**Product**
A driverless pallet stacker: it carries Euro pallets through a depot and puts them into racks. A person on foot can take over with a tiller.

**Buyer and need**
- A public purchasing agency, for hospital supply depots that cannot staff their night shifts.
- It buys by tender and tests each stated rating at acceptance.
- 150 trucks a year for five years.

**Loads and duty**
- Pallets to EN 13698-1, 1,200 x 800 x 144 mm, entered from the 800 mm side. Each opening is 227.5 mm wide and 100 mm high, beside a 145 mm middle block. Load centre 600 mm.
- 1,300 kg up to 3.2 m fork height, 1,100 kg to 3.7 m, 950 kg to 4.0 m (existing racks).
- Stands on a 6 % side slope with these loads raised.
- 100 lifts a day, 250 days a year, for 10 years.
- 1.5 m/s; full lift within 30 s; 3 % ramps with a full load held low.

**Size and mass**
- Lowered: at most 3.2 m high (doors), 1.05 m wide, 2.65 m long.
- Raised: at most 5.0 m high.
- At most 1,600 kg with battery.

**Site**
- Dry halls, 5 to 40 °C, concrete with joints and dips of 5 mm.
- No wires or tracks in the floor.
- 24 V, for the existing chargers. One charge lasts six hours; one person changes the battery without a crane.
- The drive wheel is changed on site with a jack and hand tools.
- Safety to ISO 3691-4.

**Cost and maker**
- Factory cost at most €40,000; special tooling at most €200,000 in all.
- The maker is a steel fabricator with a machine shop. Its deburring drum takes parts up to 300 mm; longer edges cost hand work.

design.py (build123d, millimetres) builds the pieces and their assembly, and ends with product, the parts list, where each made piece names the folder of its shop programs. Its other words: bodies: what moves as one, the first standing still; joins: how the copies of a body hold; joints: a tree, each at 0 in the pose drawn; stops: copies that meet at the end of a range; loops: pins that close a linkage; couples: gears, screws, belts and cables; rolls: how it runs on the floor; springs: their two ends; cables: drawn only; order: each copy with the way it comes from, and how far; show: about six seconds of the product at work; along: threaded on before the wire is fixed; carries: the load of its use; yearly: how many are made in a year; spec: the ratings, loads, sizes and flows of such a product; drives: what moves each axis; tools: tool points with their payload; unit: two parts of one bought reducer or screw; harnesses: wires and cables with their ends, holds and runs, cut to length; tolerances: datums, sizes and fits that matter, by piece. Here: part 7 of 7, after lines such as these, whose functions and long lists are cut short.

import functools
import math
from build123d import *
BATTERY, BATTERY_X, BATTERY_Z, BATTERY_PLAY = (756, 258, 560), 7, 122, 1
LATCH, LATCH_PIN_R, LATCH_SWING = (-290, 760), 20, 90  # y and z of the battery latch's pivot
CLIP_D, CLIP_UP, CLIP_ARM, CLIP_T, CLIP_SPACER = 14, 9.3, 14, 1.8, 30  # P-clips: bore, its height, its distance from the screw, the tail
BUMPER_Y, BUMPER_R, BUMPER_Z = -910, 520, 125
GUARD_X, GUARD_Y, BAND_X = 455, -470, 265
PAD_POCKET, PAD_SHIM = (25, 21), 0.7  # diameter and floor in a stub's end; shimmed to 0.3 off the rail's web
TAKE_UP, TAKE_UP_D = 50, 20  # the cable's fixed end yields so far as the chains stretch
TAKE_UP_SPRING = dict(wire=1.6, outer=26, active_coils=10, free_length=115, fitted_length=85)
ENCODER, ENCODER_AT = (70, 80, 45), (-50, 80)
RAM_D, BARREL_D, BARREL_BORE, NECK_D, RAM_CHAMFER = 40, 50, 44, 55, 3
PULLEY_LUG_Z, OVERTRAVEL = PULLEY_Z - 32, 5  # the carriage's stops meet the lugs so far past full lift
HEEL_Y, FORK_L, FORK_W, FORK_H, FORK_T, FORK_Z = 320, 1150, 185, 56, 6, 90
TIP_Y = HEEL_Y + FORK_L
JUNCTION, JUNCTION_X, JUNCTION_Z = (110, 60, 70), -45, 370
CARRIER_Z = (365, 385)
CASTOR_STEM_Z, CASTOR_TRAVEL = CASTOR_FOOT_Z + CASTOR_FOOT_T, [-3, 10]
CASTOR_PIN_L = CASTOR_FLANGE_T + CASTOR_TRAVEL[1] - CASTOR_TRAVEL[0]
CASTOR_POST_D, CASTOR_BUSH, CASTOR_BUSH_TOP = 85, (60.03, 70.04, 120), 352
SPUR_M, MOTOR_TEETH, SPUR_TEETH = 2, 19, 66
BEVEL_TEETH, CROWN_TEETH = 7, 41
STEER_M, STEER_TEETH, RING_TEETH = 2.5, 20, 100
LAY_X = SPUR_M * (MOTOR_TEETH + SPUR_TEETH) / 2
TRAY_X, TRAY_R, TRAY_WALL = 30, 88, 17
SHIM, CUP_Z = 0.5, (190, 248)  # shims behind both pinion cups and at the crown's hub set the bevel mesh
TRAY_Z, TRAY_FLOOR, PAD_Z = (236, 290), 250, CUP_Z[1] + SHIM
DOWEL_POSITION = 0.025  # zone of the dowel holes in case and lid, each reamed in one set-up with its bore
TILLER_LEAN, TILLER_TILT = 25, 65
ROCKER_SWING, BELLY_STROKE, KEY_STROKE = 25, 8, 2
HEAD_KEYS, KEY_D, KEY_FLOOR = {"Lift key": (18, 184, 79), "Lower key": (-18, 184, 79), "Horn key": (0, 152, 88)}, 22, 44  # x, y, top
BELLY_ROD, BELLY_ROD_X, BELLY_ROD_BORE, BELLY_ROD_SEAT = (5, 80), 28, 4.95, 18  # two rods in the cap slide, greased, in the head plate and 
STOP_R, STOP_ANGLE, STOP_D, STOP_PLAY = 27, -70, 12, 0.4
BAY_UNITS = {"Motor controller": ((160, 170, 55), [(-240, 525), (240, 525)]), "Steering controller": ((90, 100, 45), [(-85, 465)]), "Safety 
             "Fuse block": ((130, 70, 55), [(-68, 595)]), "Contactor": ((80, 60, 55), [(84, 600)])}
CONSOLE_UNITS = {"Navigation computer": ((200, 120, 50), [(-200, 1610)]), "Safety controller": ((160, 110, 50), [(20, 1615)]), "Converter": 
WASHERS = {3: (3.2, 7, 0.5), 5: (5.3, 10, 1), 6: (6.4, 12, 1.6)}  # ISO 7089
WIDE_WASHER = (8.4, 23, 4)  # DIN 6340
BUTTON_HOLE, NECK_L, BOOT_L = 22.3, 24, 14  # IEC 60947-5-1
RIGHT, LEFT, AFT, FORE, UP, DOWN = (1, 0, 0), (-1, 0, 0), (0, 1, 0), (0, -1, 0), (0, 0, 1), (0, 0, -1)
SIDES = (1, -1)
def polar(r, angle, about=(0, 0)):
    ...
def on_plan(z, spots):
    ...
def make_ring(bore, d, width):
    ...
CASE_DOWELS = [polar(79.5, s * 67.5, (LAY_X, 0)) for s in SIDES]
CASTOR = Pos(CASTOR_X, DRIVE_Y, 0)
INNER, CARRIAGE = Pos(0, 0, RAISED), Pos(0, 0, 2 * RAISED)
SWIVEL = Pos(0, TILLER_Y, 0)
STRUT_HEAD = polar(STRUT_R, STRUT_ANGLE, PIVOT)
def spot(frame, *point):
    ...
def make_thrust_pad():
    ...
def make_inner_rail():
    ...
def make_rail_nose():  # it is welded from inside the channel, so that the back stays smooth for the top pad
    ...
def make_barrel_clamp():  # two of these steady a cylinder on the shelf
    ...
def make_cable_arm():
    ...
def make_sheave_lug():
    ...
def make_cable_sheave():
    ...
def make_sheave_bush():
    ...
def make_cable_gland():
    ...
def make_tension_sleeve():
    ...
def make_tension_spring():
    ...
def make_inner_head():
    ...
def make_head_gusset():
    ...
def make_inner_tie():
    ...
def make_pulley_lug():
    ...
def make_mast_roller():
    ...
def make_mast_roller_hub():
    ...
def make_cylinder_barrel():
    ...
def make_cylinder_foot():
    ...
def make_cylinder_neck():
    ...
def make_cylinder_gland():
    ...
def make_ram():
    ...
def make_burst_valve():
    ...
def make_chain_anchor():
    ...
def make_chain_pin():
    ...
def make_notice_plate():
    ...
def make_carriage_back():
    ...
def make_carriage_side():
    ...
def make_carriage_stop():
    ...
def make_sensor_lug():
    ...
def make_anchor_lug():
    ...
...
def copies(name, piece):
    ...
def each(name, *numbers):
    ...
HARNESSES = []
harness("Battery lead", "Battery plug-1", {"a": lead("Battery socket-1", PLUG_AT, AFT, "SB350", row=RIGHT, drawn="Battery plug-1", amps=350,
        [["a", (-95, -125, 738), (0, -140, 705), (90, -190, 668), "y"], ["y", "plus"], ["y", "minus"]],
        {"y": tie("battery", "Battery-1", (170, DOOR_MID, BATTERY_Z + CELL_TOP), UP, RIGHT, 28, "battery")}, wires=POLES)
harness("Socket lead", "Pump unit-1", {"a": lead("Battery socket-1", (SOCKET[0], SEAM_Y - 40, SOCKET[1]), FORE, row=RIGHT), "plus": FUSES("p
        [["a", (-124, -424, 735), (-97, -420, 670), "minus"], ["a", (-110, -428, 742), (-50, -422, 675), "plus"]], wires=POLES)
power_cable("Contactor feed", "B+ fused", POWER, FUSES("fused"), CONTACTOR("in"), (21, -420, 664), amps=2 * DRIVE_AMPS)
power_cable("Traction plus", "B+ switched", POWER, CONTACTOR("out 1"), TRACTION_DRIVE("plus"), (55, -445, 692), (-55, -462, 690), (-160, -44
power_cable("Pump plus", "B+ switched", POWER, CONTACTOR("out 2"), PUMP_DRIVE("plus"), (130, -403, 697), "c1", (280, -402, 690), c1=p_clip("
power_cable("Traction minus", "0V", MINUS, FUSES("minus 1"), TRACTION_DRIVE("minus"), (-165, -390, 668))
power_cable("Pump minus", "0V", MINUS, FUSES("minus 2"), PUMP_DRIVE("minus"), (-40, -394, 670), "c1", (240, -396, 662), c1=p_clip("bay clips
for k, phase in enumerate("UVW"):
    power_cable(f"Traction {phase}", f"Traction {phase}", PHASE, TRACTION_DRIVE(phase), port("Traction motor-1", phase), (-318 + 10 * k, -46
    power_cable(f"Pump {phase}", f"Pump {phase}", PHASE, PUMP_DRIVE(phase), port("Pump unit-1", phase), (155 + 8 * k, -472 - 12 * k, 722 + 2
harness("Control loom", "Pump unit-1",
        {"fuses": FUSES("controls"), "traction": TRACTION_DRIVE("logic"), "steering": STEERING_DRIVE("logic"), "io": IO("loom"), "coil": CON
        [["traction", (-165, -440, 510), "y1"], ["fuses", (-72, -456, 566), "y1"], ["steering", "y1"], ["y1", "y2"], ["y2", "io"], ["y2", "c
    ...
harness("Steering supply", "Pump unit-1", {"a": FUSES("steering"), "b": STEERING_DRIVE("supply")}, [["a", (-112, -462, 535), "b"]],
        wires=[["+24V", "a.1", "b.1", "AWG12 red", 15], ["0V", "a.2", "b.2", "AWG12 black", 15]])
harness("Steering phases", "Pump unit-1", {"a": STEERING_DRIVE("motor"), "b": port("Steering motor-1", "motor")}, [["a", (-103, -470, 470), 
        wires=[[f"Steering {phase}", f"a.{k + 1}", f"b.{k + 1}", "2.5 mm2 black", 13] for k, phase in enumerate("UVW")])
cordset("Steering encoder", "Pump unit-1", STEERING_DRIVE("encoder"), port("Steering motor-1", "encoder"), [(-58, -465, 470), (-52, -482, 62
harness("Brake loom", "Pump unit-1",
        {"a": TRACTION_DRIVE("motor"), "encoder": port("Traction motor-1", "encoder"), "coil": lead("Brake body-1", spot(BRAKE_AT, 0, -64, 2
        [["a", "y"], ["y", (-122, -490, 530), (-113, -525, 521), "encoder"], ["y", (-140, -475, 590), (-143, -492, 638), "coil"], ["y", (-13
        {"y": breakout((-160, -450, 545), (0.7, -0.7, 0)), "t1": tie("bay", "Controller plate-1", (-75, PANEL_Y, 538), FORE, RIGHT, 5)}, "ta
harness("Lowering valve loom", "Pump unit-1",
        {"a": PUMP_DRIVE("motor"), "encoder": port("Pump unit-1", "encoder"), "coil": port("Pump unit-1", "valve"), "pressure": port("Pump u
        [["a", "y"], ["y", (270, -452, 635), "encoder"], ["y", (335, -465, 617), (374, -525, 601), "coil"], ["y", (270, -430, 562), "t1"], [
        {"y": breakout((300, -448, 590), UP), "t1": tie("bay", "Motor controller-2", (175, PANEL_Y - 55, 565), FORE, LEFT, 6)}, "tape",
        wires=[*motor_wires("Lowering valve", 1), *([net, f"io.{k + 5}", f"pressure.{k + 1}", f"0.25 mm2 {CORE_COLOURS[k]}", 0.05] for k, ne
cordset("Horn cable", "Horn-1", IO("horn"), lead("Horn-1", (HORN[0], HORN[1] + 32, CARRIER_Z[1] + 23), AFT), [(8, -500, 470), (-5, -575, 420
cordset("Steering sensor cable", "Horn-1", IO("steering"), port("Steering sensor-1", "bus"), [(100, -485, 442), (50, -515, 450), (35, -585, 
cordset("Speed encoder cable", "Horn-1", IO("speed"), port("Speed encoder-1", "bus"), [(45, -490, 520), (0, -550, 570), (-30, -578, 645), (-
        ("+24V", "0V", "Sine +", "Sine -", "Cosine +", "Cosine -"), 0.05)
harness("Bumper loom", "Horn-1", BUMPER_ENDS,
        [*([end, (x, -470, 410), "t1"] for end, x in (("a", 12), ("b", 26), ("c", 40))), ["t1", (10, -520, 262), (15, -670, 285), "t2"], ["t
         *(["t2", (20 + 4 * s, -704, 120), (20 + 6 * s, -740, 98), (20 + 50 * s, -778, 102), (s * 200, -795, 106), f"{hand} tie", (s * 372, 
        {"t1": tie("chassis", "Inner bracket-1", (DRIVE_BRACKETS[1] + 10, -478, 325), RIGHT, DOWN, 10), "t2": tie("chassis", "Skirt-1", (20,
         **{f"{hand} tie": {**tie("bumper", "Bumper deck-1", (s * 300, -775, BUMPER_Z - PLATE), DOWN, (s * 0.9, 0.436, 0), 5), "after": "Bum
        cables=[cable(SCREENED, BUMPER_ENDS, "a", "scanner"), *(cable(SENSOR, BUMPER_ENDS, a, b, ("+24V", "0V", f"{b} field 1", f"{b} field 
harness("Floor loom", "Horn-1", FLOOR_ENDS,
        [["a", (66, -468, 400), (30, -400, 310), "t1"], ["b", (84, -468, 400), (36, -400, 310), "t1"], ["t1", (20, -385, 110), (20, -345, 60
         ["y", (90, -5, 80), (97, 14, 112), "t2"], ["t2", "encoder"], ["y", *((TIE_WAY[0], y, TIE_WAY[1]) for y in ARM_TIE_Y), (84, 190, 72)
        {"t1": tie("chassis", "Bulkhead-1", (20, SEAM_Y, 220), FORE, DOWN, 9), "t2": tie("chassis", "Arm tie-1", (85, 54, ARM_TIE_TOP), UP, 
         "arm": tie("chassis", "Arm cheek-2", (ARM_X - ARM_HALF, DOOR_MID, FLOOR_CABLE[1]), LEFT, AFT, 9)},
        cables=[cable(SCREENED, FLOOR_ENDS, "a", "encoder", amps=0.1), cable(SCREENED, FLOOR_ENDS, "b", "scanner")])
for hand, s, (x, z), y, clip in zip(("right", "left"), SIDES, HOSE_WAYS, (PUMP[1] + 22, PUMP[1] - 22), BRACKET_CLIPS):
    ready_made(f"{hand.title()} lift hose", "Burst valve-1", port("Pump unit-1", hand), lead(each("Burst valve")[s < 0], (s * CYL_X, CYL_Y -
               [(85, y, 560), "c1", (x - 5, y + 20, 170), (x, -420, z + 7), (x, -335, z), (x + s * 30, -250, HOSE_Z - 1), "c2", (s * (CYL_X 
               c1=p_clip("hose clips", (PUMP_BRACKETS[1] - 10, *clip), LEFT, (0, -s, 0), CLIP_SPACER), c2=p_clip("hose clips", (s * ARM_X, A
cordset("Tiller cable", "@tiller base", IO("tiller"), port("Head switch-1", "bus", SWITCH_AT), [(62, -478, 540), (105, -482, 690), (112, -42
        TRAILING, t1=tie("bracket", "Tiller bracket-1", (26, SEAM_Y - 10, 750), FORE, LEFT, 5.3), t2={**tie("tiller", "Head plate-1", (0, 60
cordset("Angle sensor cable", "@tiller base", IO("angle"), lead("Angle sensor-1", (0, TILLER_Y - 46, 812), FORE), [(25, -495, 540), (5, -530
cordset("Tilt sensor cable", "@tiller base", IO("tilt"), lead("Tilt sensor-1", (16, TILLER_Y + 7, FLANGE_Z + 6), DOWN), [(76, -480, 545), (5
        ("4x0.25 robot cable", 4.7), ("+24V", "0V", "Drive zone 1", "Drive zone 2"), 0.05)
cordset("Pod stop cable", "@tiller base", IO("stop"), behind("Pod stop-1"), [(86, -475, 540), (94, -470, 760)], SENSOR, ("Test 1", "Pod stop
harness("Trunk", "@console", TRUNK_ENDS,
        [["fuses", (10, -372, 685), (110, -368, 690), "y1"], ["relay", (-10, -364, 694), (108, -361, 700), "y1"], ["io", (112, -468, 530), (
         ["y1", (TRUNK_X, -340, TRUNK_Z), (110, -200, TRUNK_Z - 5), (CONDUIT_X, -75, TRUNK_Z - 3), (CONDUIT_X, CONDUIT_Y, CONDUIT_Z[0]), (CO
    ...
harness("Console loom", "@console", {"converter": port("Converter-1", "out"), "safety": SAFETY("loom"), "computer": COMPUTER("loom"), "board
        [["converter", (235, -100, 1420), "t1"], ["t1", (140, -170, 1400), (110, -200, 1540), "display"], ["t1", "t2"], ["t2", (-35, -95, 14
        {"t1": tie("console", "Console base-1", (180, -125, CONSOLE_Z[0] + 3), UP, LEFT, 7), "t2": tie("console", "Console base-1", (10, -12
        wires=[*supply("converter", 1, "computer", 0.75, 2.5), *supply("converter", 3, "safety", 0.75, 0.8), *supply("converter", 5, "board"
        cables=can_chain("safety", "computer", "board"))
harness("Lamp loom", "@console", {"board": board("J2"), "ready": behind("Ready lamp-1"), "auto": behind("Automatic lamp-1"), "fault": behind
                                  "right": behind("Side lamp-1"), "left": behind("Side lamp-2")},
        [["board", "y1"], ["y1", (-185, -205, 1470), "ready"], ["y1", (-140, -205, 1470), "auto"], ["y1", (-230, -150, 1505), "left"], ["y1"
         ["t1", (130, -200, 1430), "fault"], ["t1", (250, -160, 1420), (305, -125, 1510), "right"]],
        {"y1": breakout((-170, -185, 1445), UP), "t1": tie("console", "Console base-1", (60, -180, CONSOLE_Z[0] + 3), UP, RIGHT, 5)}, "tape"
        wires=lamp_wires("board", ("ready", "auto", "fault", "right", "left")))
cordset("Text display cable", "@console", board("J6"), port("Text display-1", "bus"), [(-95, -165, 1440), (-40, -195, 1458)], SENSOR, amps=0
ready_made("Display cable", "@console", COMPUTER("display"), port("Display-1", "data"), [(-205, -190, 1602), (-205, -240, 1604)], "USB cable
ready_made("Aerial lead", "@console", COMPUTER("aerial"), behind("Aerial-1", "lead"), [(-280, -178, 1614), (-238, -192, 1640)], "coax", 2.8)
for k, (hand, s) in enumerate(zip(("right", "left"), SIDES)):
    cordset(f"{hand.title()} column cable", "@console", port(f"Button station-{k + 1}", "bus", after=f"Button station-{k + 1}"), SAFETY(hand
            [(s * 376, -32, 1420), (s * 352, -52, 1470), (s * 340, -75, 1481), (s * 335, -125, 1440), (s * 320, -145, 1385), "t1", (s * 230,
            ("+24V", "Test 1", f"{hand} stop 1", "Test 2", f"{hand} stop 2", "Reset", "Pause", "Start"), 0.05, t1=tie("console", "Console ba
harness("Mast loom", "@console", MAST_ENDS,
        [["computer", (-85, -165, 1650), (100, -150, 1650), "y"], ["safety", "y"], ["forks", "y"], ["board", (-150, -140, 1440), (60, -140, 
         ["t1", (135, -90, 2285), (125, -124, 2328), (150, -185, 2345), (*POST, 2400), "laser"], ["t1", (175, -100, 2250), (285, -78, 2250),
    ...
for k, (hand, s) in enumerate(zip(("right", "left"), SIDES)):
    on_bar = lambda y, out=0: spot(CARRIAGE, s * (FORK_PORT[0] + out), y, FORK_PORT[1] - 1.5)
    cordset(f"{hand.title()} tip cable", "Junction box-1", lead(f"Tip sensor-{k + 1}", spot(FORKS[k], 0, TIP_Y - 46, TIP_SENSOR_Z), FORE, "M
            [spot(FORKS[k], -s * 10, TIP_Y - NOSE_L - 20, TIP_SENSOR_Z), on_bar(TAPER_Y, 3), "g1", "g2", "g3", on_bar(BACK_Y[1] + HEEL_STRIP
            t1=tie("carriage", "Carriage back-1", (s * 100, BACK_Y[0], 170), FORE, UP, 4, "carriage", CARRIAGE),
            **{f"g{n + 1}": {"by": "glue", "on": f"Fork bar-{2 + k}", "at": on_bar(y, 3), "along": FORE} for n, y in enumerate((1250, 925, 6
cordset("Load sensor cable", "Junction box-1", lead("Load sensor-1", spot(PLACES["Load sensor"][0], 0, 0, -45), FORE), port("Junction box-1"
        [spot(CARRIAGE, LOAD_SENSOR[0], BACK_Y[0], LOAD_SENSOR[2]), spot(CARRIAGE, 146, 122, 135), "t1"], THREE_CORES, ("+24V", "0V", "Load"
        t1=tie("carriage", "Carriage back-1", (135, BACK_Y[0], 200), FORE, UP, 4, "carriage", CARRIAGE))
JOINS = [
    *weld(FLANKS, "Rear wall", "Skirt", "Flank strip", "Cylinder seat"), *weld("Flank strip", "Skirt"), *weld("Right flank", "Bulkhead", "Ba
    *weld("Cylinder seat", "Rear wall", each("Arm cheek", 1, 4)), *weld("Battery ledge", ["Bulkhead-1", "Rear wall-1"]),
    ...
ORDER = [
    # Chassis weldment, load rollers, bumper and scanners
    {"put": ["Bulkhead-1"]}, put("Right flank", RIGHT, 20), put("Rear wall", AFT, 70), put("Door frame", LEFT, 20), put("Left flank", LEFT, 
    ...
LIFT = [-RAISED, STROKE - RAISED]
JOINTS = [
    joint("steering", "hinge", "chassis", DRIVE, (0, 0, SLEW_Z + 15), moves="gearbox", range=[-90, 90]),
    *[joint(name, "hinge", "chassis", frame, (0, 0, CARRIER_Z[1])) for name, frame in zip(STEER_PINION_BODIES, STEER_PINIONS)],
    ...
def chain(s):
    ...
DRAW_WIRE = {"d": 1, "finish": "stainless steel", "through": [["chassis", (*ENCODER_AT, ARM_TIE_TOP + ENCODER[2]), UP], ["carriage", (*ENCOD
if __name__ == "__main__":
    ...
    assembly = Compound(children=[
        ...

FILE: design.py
        *copies("Notice plate", make_notice_plate()),  # Notice plate
        *copies("Button station", make_button_station()),  # Button station
        *copies("Column stop", make_panel_device("stop")),  # Column stop
        *copies("Reset button", make_panel_device("button")),  # Reset button
        *copies("Pause button", make_panel_device("button")),  # Pause button
        *copies("Start button", make_panel_device("button")),  # Start button
        *copies("Cylinder foot", make_cylinder_foot()),  # Cylinder foot
        *copies("Cylinder barrel", make_cylinder_barrel()),  # Cylinder barrel
        *copies("Cylinder neck", make_cylinder_neck()),  # Cylinder neck
        *copies("Cylinder gland", make_cylinder_gland()),  # Cylinder gland
        *copies("Gland seal", make_o_ring(46, 2)),  # Gland seal
        *copies("Rod seal", make_rod_seal()),  # Rod seal
        *copies("Wiper", make_ring(RAM_D, 48, 5)),  # Wiper
        *copies("Burst valve", make_burst_valve()),  # Burst valve
        *copies("Oil plug", make_set_screw(10, 8)),  # Oil plug
        *copies("Ram", make_ram()),  # Ram
        *copies("Ram guide", make_ram_guide()),  # Ram guide
        *copies("Cap screw M12x45", make_screw("ISO4762 M12x45")),  # Cap screw M12x45
        *copies("Barrel clamp", make_barrel_clamp()),  # Barrel clamp
        *copies("Wide washer M8", make_ring(*WIDE_WASHER)),  # Wide washer M8
        *copies("Inner rail", make_inner_rail()),  # Inner rail
        *copies("Rail nose", make_rail_nose()),  # Rail nose
        *copies("Inner head", make_inner_head()),  # Inner head
        *copies("Head gusset", make_head_gusset()),  # Head gusset
        *copies("Inner tie", make_inner_tie()),  # Inner tie
        *copies("Pulley lug", make_pulley_lug()),  # Pulley lug
        *copies("Roller stub", make_roller_stub()),  # Roller stub
        *copies("Circlip 35", make_circlip(35)),  # Circlip 35
        *copies("Mast roller hub", make_mast_roller_hub()),  # Mast roller hub
        *copies("Mast roller", make_mast_roller()),  # Mast roller
        *copies("Pad shim", make_ring(17, 24, PAD_SHIM)),  # Pad shim
        *copies("Thrust pad", make_thrust_pad()),  # Thrust pad
        *copies("Cap screw M5x12", make_screw("ISO4762 M5x12")),  # Cap screw M5x12
        *copies("Pulley bearing inner ring", make_bearing_inner("6307")),  # Pulley bearing inner ring
        *copies("Pulley bearing outer ring", make_bearing_outer("6307")),  # Pulley bearing outer ring
        *copies("Chain pulley", make_chain_pulley()),  # Chain pulley
        *copies("Sheave lug", make_sheave_lug()),  # Sheave lug
        *copies("Cable sheave", make_cable_sheave()),  # Cable sheave
        *copies("Sheave bush", make_sheave_bush()),  # Sheave bush
        *copies("Cap screw M10x35", make_screw("ISO4762 M10x35")),  # Cap screw M10x35
        *copies("Cable gland", make_cable_gland()),  # Cable gland
        *copies("Tension sleeve", make_tension_sleeve()),  # Tension sleeve
        *copies("Tension spring", make_tension_spring()),  # Tension spring
        *copies("Chain anchor", make_chain_anchor()),  # Chain anchor
        *copies("Chain pin", make_chain_pin()),  # Chain pin
        *copies("Split pin", make_split_pin()),  # Split pin
        *copies("Nut M16", make_nut(16, 24, 14.8)),  # Nut M16
        *copies("Carriage back", make_carriage_back()),  # Carriage back
        *copies("Carriage side", make_carriage_side()),  # Carriage side
        *copies("Anchor lug", make_anchor_lug()),  # Anchor lug
        *copies("Carriage stop", make_carriage_stop()),  # Carriage stop
        *copies("Sensor lug", make_sensor_lug()),  # Sensor lug
        *copies("Fork", make_fork()),  # Fork
        *copies("Fork bar", make_fork_bar()),  # Fork bar
        *copies("Heel strip", make_heel_strip()),  # Heel strip
        *copies("Fork tip", make_fork_tip()),  # Fork tip
        *copies("Fork gusset", make_fork_gusset()),  # Fork gusset
        *copies("Cable arm", make_cable_arm()),  # Cable arm
        *copies("Carriage hood", make_carriage_hood()),  # Carriage hood
        *copies("Hood side", make_hood_side()),  # Hood side
        *copies("Button screw M5x12", make_screw("ISO7380 M5x12")),  # Button screw M5x12
        *copies("Tip sensor", make_barrel_sensor()),  # Tip sensor
        *copies("Load sensor", make_barrel_sensor()),  # Load sensor
        *copies("Sensor nut", make_nut(12, 18, 6)),  # Sensor nut
        *copies("Junction box", make_cased_unit("Junction box", JUNCTION)),  # Junction box
        *copies("Height encoder", make_cased_unit("Height encoder", ENCODER)),  # Height encoder
        *copies("Cap screw M5x10", make_screw("ISO4762 M5x10")),  # Cap screw M5x10
        *copies("Drive carrier", make_drive_carrier()),  # Drive carrier
        *copies("Pump carrier", make_pump_carrier()),  # Pump carrier
        *copies("Cap screw M10x40", make_screw("ISO4762 M10x40")),  # Cap screw M10x40
        *copies("Castor post", make_castor_post()),  # Castor post
        *copies("Castor flange", make_castor_flange()),  # Castor flange
        *copies("Castor bush", make_ring(*CASTOR_BUSH)),  # Castor bush
        *copies("Castor stem", make_castor_stem()),  # Castor stem
        *copies("Castor foot", make_castor_foot()),  # Castor foot
        *copies("Castor spring", make_castor_spring()),  # Castor spring
        *copies("Castor stop screw", make_shoulder_screw(CASTOR_PIN_L)),  # Castor stop screw
        *copies("Castor shim", make_castor_shim()),  # Castor shim
        *copies("Castor plate", make_castor_plate()),  # Castor plate
        *copies("Castor fork", make_castor_fork()),  # Castor fork
        *copies("Castor wheel", make_castor_wheel()),  # Castor wheel
        *copies("Slewing outer ring", make_slewing_outer_ring()),  # Slewing outer ring
        *copies("Slewing inner ring", make_slewing_inner_ring()),  # Slewing inner ring
        *copies("Cap screw M8x35", make_screw("ISO4762 M8x35")),  # Cap screw M8x35
        *copies("Cap screw M8x70", make_screw("ISO4762 M8x70")),  # Cap screw M8x70
        *copies("Ring gear", make_ring_gear()),  # Ring gear
        *copies("Gear case", make_gear_case()),  # Gear case
        *copies("Case lid", make_case_lid()),  # Case lid
        *copies("Countersunk screw M6x25", make_screw("ISO10642 M6x25")),  # Countersunk screw M6x25
        *copies("Case cover", make_case_cover()),  # Case cover
        *copies("Cover seal", make_o_ring(136, 2)),  # Cover seal
        *copies("Bearing shim", make_ring(50, 61.8, 0.5)),  # Bearing shim
        *copies("Pinion shim", make_ring(37, 46.9, SHIM)),  # Pinion shim
        *copies("Crown shim", make_ring(30.1, 42, SHIM)),  # Crown shim
        *copies("Dowel 5x20", make_dowel(5, 20)),  # Dowel 5x20
        *copies("Breather", make_breather()),  # Breather
        *copies("Cap screw M6x20", make_screw("ISO4762 M6x20")),  # Cap screw M6x20
        *copies("Bearing retainer", make_bearing_retainer()),  # Bearing retainer
        *copies("Countersunk screw M5x20", make_screw("ISO10642 M5x20")),  # Countersunk screw M5x20
        *copies("Button screw M5x10", make_screw("ISO7380 M5x10")),  # Button screw M5x10
        *copies("Wheel seal", make_ring(40, 55, 8)),  # Wheel seal
        *copies("Motor seal", make_ring(45, 62, 8)),  # Motor seal
        *copies("Wheel bearing inner ring", make_bearing_cone("30206")),  # Wheel bearing inner ring
        *copies("Wheel bearing outer ring", make_bearing_cup("30206")),  # Wheel bearing outer ring
        *copies("Wheel shaft", make_wheel_shaft()),  # Wheel shaft
        *copies("Crown wheel", make_crown_wheel()),  # Crown wheel
        *copies("Key 8x7x56", make_key(8, 7, 56)),  # Key 8x7x56
        *copies("End washer", make_end_washer()),  # End washer
        *copies("Hexagon bolt M10x20", make_screw("ISO4017 M10x20")),  # Hexagon bolt M10x20
        *copies("Drive wheel", make_drive_wheel()),  # Drive wheel
        *copies("Bevel pinion", make_bevel_pinion()),  # Bevel pinion
        *copies("Pinion bearing inner ring", make_bearing_cone("30204")),  # Pinion bearing inner ring
        *copies("Pinion bearing outer ring", make_bearing_cup("30204")),  # Pinion bearing outer ring
        *copies("Pinion spacer", make_pinion_spacer()),  # Pinion spacer
        *copies("Spur wheel", make_spur_wheel()),  # Spur wheel
        *copies("Pinion nut", make_nut(16, 24, 8)),  # Pinion nut
        *copies("Key 6x6x20", make_key(6, 6, 20)),  # Key 6x6x20
        *copies("Traction motor", make_traction_motor()),  # Traction motor
        *copies("Traction rotor", make_traction_rotor()),  # Traction rotor
        *copies("Cap screw M10x30", make_screw("ISO4762 M10x30")),  # Cap screw M10x30
        *copies("Motor pinion", make_motor_pinion()),  # Motor pinion
        *copies("Key 5x5x18", make_key(5, 5, 18)),  # Key 5x5x18
        *copies("Circlip 17", make_circlip(17)),  # Circlip 17
        *copies("Brake body", make_brake_body()),  # Brake body
        *copies("Brake armature", make_brake_armature()),  # Brake armature
        *copies("Brake disc", make_brake_disc()),  # Brake disc
        *copies("Cap screw M6x60", make_screw("ISO4762 M6x60")),  # Cap screw M6x60
        *copies("Speed encoder", make_speed_encoder()),  # Speed encoder
        *copies("Speed encoder hub", make_speed_encoder_hub()),  # Speed encoder hub
        *copies("Steering motor", make_steering_motor()),  # Steering motor
        *copies("Steering shaft", make_steering_shaft()),  # Steering shaft
        *copies("Cap screw M6x25", make_screw("ISO4762 M6x25")),  # Cap screw M6x25
        *copies("Steering sensor", make_steering_sensor()),  # Steering sensor
        *copies("Steering sensor shaft", make_steering_shaft(42)),  # Steering sensor shaft
        *copies("Steering pinion", make_steering_pinion()),  # Steering pinion
        *copies("Circlip 20", make_circlip(20)),  # Circlip 20
        *copies("Pump unit", make_pump_unit()),  # Pump unit
        *copies("Horn", make_horn()),  # Horn
        *copies("Controller plate", make_controller_plate()),  # Controller plate
        *copies("Motor controller", make_cased_unit("Motor controller", BAY_UNITS["Motor controller"][0])),  # Motor controller
        *copies("Steering controller", make_cased_unit("Steering controller", BAY_UNITS["Steering controller"][0])),  # Steering controller
        *copies("Safety IO module", make_cased_unit("Safety IO module", BAY_UNITS["Safety IO module"][0])),  # Safety IO module
        *copies("Fuse block", make_fuse_block()),  # Fuse block
        *copies("Contactor", make_cased_unit("Contactor", BAY_UNITS["Contactor"][0])),  # Contactor
        *copies("Navigation computer", make_cased_unit("Navigation computer", CONSOLE_UNITS["Navigation computer"][0])),  # Navigation computer
        *copies("Safety controller", make_cased_unit("Safety controller", CONSOLE_UNITS["Safety controller"][0])),  # Safety controller
        *copies("Converter", make_cased_unit("Converter", CONSOLE_UNITS["Converter"][0])),  # Converter
        *copies("Key relay", make_key_relay()),  # Key relay
        *copies("Cowl", make_cowl()),  # Cowl
        *copies("Cowl bracket", make_cowl_bracket()),  # Cowl bracket
        *copies("Top cover", make_top_cover()),  # Top cover
        *copies("Battery lid", make_battery_lid()),  # Battery lid
        *copies("Clinch nut M5", make_clinch_nut(5)),  # Clinch nut M5
        *copies("Lid tray", make_lid_tray()),  # Lid tray
        *copies("Button screw M5x8", make_screw("ISO7380 M5x8")),  # Button screw M5x8
        *copies("Hinge fixed leaf", make_hinge_fixed_leaf()),  # Hinge fixed leaf
        *copies("Hinge lid leaf", make_hinge_lid_leaf()),  # Hinge lid leaf
        *copies("Marker cone", make_marker_cone()),  # Marker cone
        *copies("Tiller bracket", make_tiller_bracket()),  # Tiller bracket
        *copies("Hexagon bolt M8x20", make_screw("ISO4017 M8x20")),  # Hexagon bolt M8x20
        *copies("Tiller housing", make_tiller_housing()),  # Tiller housing
        *copies("Swivel stop", make_swivel_stop()),  # Swivel stop
        *copies("Swivel bush", make_flanged_bush(60.03, 65, 75, 2, 23)),  # Swivel bush
        *copies("Tiller spindle", make_tiller_spindle()),  # Tiller spindle
        *copies("Circlip 60", make_circlip(60)),  # Circlip 60
        *copies("Angle sensor", make_angle_sensor()),  # Angle sensor
        *copies("Angle sensor ring", make_angle_sensor_ring()),  # Angle sensor ring
        *copies("Set screw M3x5", make_set_screw(3, 5)),  # Set screw M3x5
        *copies("Cap screw M5x35", make_screw("ISO4762 M5x35")),  # Cap screw M5x35
        *copies("Swivel dog", make_swivel_dog()),  # Swivel dog
        *copies("Dowel 6x55", make_dowel(6, 55)),  # Dowel 6x55
        *copies("Dowel 6x50", make_dowel(6, 50)),  # Dowel 6x50
        *copies("Dowel 12x24", make_dowel(STOP_D, 24)),  # Dowel 12x24
        *copies("Tiller cheek", make_tiller_cheek()),  # Tiller cheek
        *copies("Tilt sensor", make_tilt_sensor()),  # Tilt sensor
        *copies("Cap screw M3x16", make_screw("ISO4762 M3x16")),  # Cap screw M3x16
        *copies("Tiller pin", make_tiller_pin()),  # Tiller pin
        *copies("Set screw M5x12", make_set_screw(5, 12)),  # Set screw M5x12
        *copies("Right knuckle shell", make_right_knuckle_shell()),  # Right knuckle shell
        *copies("Left knuckle shell", make_left_knuckle_shell()),  # Left knuckle shell
        *copies("Gas spring tube", make_gas_spring_tube()),  # Gas spring tube
        *copies("Gas spring rod", make_gas_spring_rod()),  # Gas spring rod
        *copies("Strut spacer", make_strut_spacer()),  # Strut spacer
        *copies("Tiller lug", make_tiller_lug()),  # Tiller lug
        *copies("Pivot bush", make_flanged_bush(16.02, 18, 24, 0.9, 6)),  # Pivot bush
        *copies("Tiller arm", make_tiller_arm()),  # Tiller arm
        *copies("Head plate", make_head_plate()),  # Head plate
        *copies("Upper head shell", make_upper_head_shell()),  # Upper head shell
        *copies("Lower head shell", make_lower_head_shell()),  # Lower head shell
        *copies("Tapping screw 4.2x19", make_screw("TAPPING 4.2x19")),  # Tapping screw 4.2x19
        *copies("Head switch", make_head_switch()),  # Head switch
        *copies("Rocker hub", make_rocker_hub()),  # Rocker hub
        *copies("Belly plunger", make_belly_plunger()),  # Belly plunger
        *copies("Lift key", make_head_key("Lift key")),  # Lift key
        *copies("Lower key", make_head_key("Lower key")),  # Lower key
        *copies("Horn key", make_head_key("Horn key")),  # Horn key
        *copies("Rocker shaft", make_rocker_shaft()),  # Rocker shaft
        *copies("Travel rocker", make_travel_rocker()),  # Travel rocker
        *copies("Belly button", make_belly_button()),  # Belly button
        *copies("Dowel 5x80", make_dowel(*BELLY_ROD)),  # Dowel 5x80
        *copies("Belly pin", make_ring(1.2, 2.02, 12)),  # Belly pin
        *copies("Washer M3", make_ring(*WASHERS[3])),  # Washer M3
        *copies("Cap screw M3x8", make_screw("ISO4762 M3x8")),  # Cap screw M3x8
        *copies("Tiller pod", make_tiller_pod()),  # Tiller pod
        *copies("Cap screw M6x45", make_screw("ISO4762 M6x45")),  # Cap screw M6x45
        *copies("Cover spacer", make_cover_spacer()),  # Cover spacer
        *copies("Pod stop", make_panel_device("stop")),  # Pod stop
        *copies("Panel nut", make_nut(22, 27, 5)),  # Panel nut
        *copies("Console base", make_console_base()),  # Console base
        *copies("Grommet 30x3", make_grommet(30, 3)),  # Grommet 30x3
        *copies("Grommet 60x3", make_grommet(60, 3)),  # Grommet 60x3
        *copies("Button screw M6x10", make_screw("ISO7380 M6x10")),  # Button screw M6x10
        *copies("Console rib", make_console_rib()),  # Console rib
        *copies("Console cover", make_console_cover()),  # Console cover
        *copies("Clinch nut M4", make_clinch_nut(4)),  # Clinch nut M4
        *copies("Console fascia", make_console_fascia()),  # Console fascia
        *copies("Service plug", make_blind_grommet(BUTTON_HOLE, 2)),  # Service plug
        *copies("Console lid", make_console_lid()),  # Console lid
        *copies("Display", make_display()),  # Display
        *copies("Display glass", make_display_glass()),  # Display glass
        *copies("Button screw M4x12", make_screw("ISO7380 M4x12")),  # Button screw M4x12
        *copies("Text display", make_text_display()),  # Text display
        *copies("Button screw M4x10", make_screw("ISO7380 M4x10")),  # Button screw M4x10
        *copies("Ready lamp", make_panel_device("lamp")),  # Ready lamp
        *copies("Automatic lamp", make_panel_device("lamp")),  # Automatic lamp
        *copies("Fault lamp", make_panel_device("button")),  # Fault lamp
        *copies("Key switch", make_key_switch()),  # Key switch
        *copies("Side lamp", make_panel_device("side lamp")),  # Side lamp
        *copies("Aerial", make_aerial()),  # Aerial
        *copies("Interface board", make_interface_board()),  # Interface board
        *copies("Standoff", make_standoff()),  # Standoff
        *copies("Cap screw M3x6", make_screw("ISO4762 M3x6")),  # Cap screw M3x6
        *copies("Sensor bridge", make_sensor_bridge()),  # Sensor bridge
        *copies("Bridge cheek", make_bridge_cheek()),  # Bridge cheek
        *copies("End bush 22", make_end_bush(22)),  # End bush 22
        *copies("Cap screw M8x25", make_screw("ISO4762 M8x25")),  # Cap screw M8x25
        *copies("Post foot", make_post_foot()),  # Post foot
        *copies("Laser post", make_laser_post()),  # Laser post
        *copies("Laser platform", make_laser_platform()),  # Laser platform
        *copies("Levelling plate", make_levelling_plate()),  # Levelling plate
        *copies("Hexagon bolt M8x70", make_screw("ISO4017 M8x70")),  # Hexagon bolt M8x70
        *copies("Nut M8", make_nut(8, 13, 6.8)),  # Nut M8
        *copies("Navigation laser", make_navigation_laser()),  # Navigation laser
        *copies("Beacon bracket", make_beacon_bracket()),  # Beacon bracket
        *copies("Beacon", make_panel_device("beacon")),  # Beacon
        *copies("Head lamp", make_panel_device("head lamp")),  # Head lamp
        *copies("Curtain yoke", make_curtain_yoke()),  # Curtain yoke
        *copies("Curtain plate", make_curtain_plate()),  # Curtain plate
        *copies("Wing bar", make_wing_bar()),  # Wing bar
        *copies("Left wing", make_left_wing()),  # Left wing
        *copies("Right wing", make_right_wing()),  # Right wing
        *copies("Clip spacer", make_ring(5.3, 12, CLIP_SPACER)),  # Clip spacer
        *copies("P-clip", make_p_clip()),  # P-clip
        *copies("Washer M5", make_ring(*WASHERS[5])),  # Washer M5
        *copies("Cap screw M5x40", make_screw("ISO4762 M5x40")),  # Cap screw M5x40
        *copies("Tie mount", make_tie_mount()),  # Tie mount
    ])

product = {
    "name": "Automated pallet stacker",
    "yearly": 150,

    "pieces": PIECES,
    "bodies": BODIES,
    "joins": JOINS,
    "joints": JOINTS,
    "stops": [{"joint": "lift", "at": LIFT[0], "between": ["Ram guide-1", "Cylinder foot-1"]}, {"joint": "lift", "at": LIFT[1], "between": ["Ram guide-1", "Cylinder gland-1"]},
              *({"joint": "tiller swivel", "at": a, "between": ["Swivel dog-1", "Swivel stop-1"]} for a in (-90, 90)),
              *({"joint": "tiller tilt", "at": a, "between": ["Tiller lug-1", "Dowel 12x24-1"]} for a in (0, TILLER_TILT)),
              {"joint": "carriage", "at": LIFT[1] + OVERTRAVEL, "between": ["Carriage stop-1", "Pulley lug-1"]},
              *({"joint": "travel rocker", "at": s * ROCKER_SWING, "between": ["Rocker hub-1", "Head switch-1"]} for s in SIDES),
              *({"joint": "belly button", "at": at, "between": ["Belly plunger-1", "Head switch-1"]} for at in (0, BELLY_STROKE)),
              *({"joint": name.lower(), "at": at, "between": [f"{name}-1", "Head switch-1"]} for name in HEAD_KEYS for at in (0, KEY_STROKE)),
              *({"joint": "cable tensioner", "at": at, "between": [copy, "Mast shelf-1"]} for at, copy in ((0, "Cable gland-1"), (TAKE_UP, "Tension sleeve-1"))),
              *({"joint": "castor strut", "at": at, "between": [copy, "Castor flange-1"]} for at, copy in zip(CASTOR_TRAVEL, ("Castor stop screw-1", "Castor foot-1"))),
              *({"joint": "battery", "at": s * BATTERY_PLAY, "between": ["Battery-1", copy]} for s, copy in zip(SIDES, ("Battery stop-1", "Battery latch-1"))),
              *({"joint": "battery latch", "at": a, "between": ["Battery latch-1", "Dowel 6x20-1"]} for a in (0, LATCH_SWING))],
    "springs": [{"copy": "Tension spring-1", "from": ["cable tensioner", spot(TENSIONER, 0, 0, 0)], "to": ["chassis", spot(TENSIONER, 0, 0, TAKE_UP_SPRING["fitted_length"])]},
                {"copy": "Castor spring-1", "from": ["castor strut", spot(CASTOR, 0, 0, CASTOR_STEM_Z)], "to": ["chassis", spot(CASTOR, 0, 0, CARRIER_Z[0])]}],
    "loops": [{"between": ["gas spring rod", "tiller"], "at": spot(SWIVEL, 0, *STRUT_HEAD), "axis": RIGHT}],
    "couples": [*({"follows": name, "drive": "steering", "ratio": -RING_TEETH / STEER_TEETH, "between": [pinion, "Ring gear-1"]} for name, pinion in zip(STEER_PINION_BODIES, each("Steering pinion"))),
                {"follows": "layshaft", "drive": "drive wheel", "ratio": -CROWN_TEETH / BEVEL_TEETH, "between": ["Bevel pinion-1", "Crown wheel-1"], "unit": True},
                {"follows": "traction rotor", "drive": "layshaft", "ratio": -SPUR_TEETH / MOTOR_TEETH, "between": ["Motor pinion-1", "Spur wheel-1"]},
                {"follows": "carriage", "drive": "lift", "ratio": 1, "cable": True}],
    "drives": [{"joint": "drive wheel", "by": ["Traction motor-1", "Traction rotor-1"], "rated": 200, "peak": 450, "speed": 750, "brake": True, "with": "steering"},
               {"joint": "steering", "by": ["Steering motor-1", "Steering shaft-1"], "rated": 190, "peak": 380, "speed": 75},
               {"joint": "lift", "by": ["Cylinder foot-1", "Ram-1"], "rated": 33600, "peak": 38500, "speed": 80, "brake": True}],  # both 40 mm rams, at 135 and 155 bar; the brake is the pump's check valve
    "tools": [{"on": "Fork-1", "at": spot(CARRIAGE, 0, HEEL_Y + 600, FORK_Z), "payload_kg": 1300}],  # the rating with the load-side scanner. Load chart, for a side slope of 6 %: 1300 kg up to 3200 mm, 1100 kg to 3700 mm, 950 kg to 4090 mm
    "rolls": {"along": FORE, "wheels": [["drive wheel", "Drive wheel-1"], ["castor wheel", "Castor wheel-1"], *map(list, zip(ROLLER_BODIES, each("Load roller")))], "driven_by": "drive wheel"},
    "cables": [chain(1), chain(-1), DRAW_WIRE],
    "harnesses": HARNESSES,
    "order": ORDER,
    "tolerances": {name: {"general": "ISO 2768-mK", "datums": [(*polar(TRAY_R - TRAY_WALL / 2, 150, (TRAY_X, 0)), TRAY_Z[1]), bore],
                          "features": [{"at": at, "size": "H7", "position": DOWEL_POSITION} for at in on_plan(TRAY_Z[1] + up, CASE_DOWELS)]}
                   for name, bore, up in (("Gear case", (LAY_X, 0, sum(CUP_Z) / 2), -6), ("Case lid", (0, 0, TRAY_Z[1] + 6), 6))},
    "carries": [{"on": each("Fork"), "newtons": 12750}],
    "spec": {"grams": 1390000, "size": [2 * GUARD_X, TIP_Y - BUMPER_Y, None], "volts": 24},
    "show": [{"move": {"lift": LIFT[0]}, "seconds": 0.7}, {"move": {"drive wheel": -360}, "seconds": 1.2}, {"move": {"lift": 1400}, "seconds": 2}, {"move": {"lift": 0}, "seconds": 1.5},
             {"move": {"drive wheel": 0}, "seconds": 1.2}, {"move": {"steering": 70, "tiller swivel": 70, "tiller tilt": 40, "travel rocker": 20}, "seconds": 0.8},
             {"move": {"belly button": BELLY_STROKE, "travel rocker": 0}, "seconds": 0.3}, {"move": {"steering": 0, "tiller swivel": 0, "tiller tilt": 0, "belly button": 0}, "seconds": 0.8}],
}
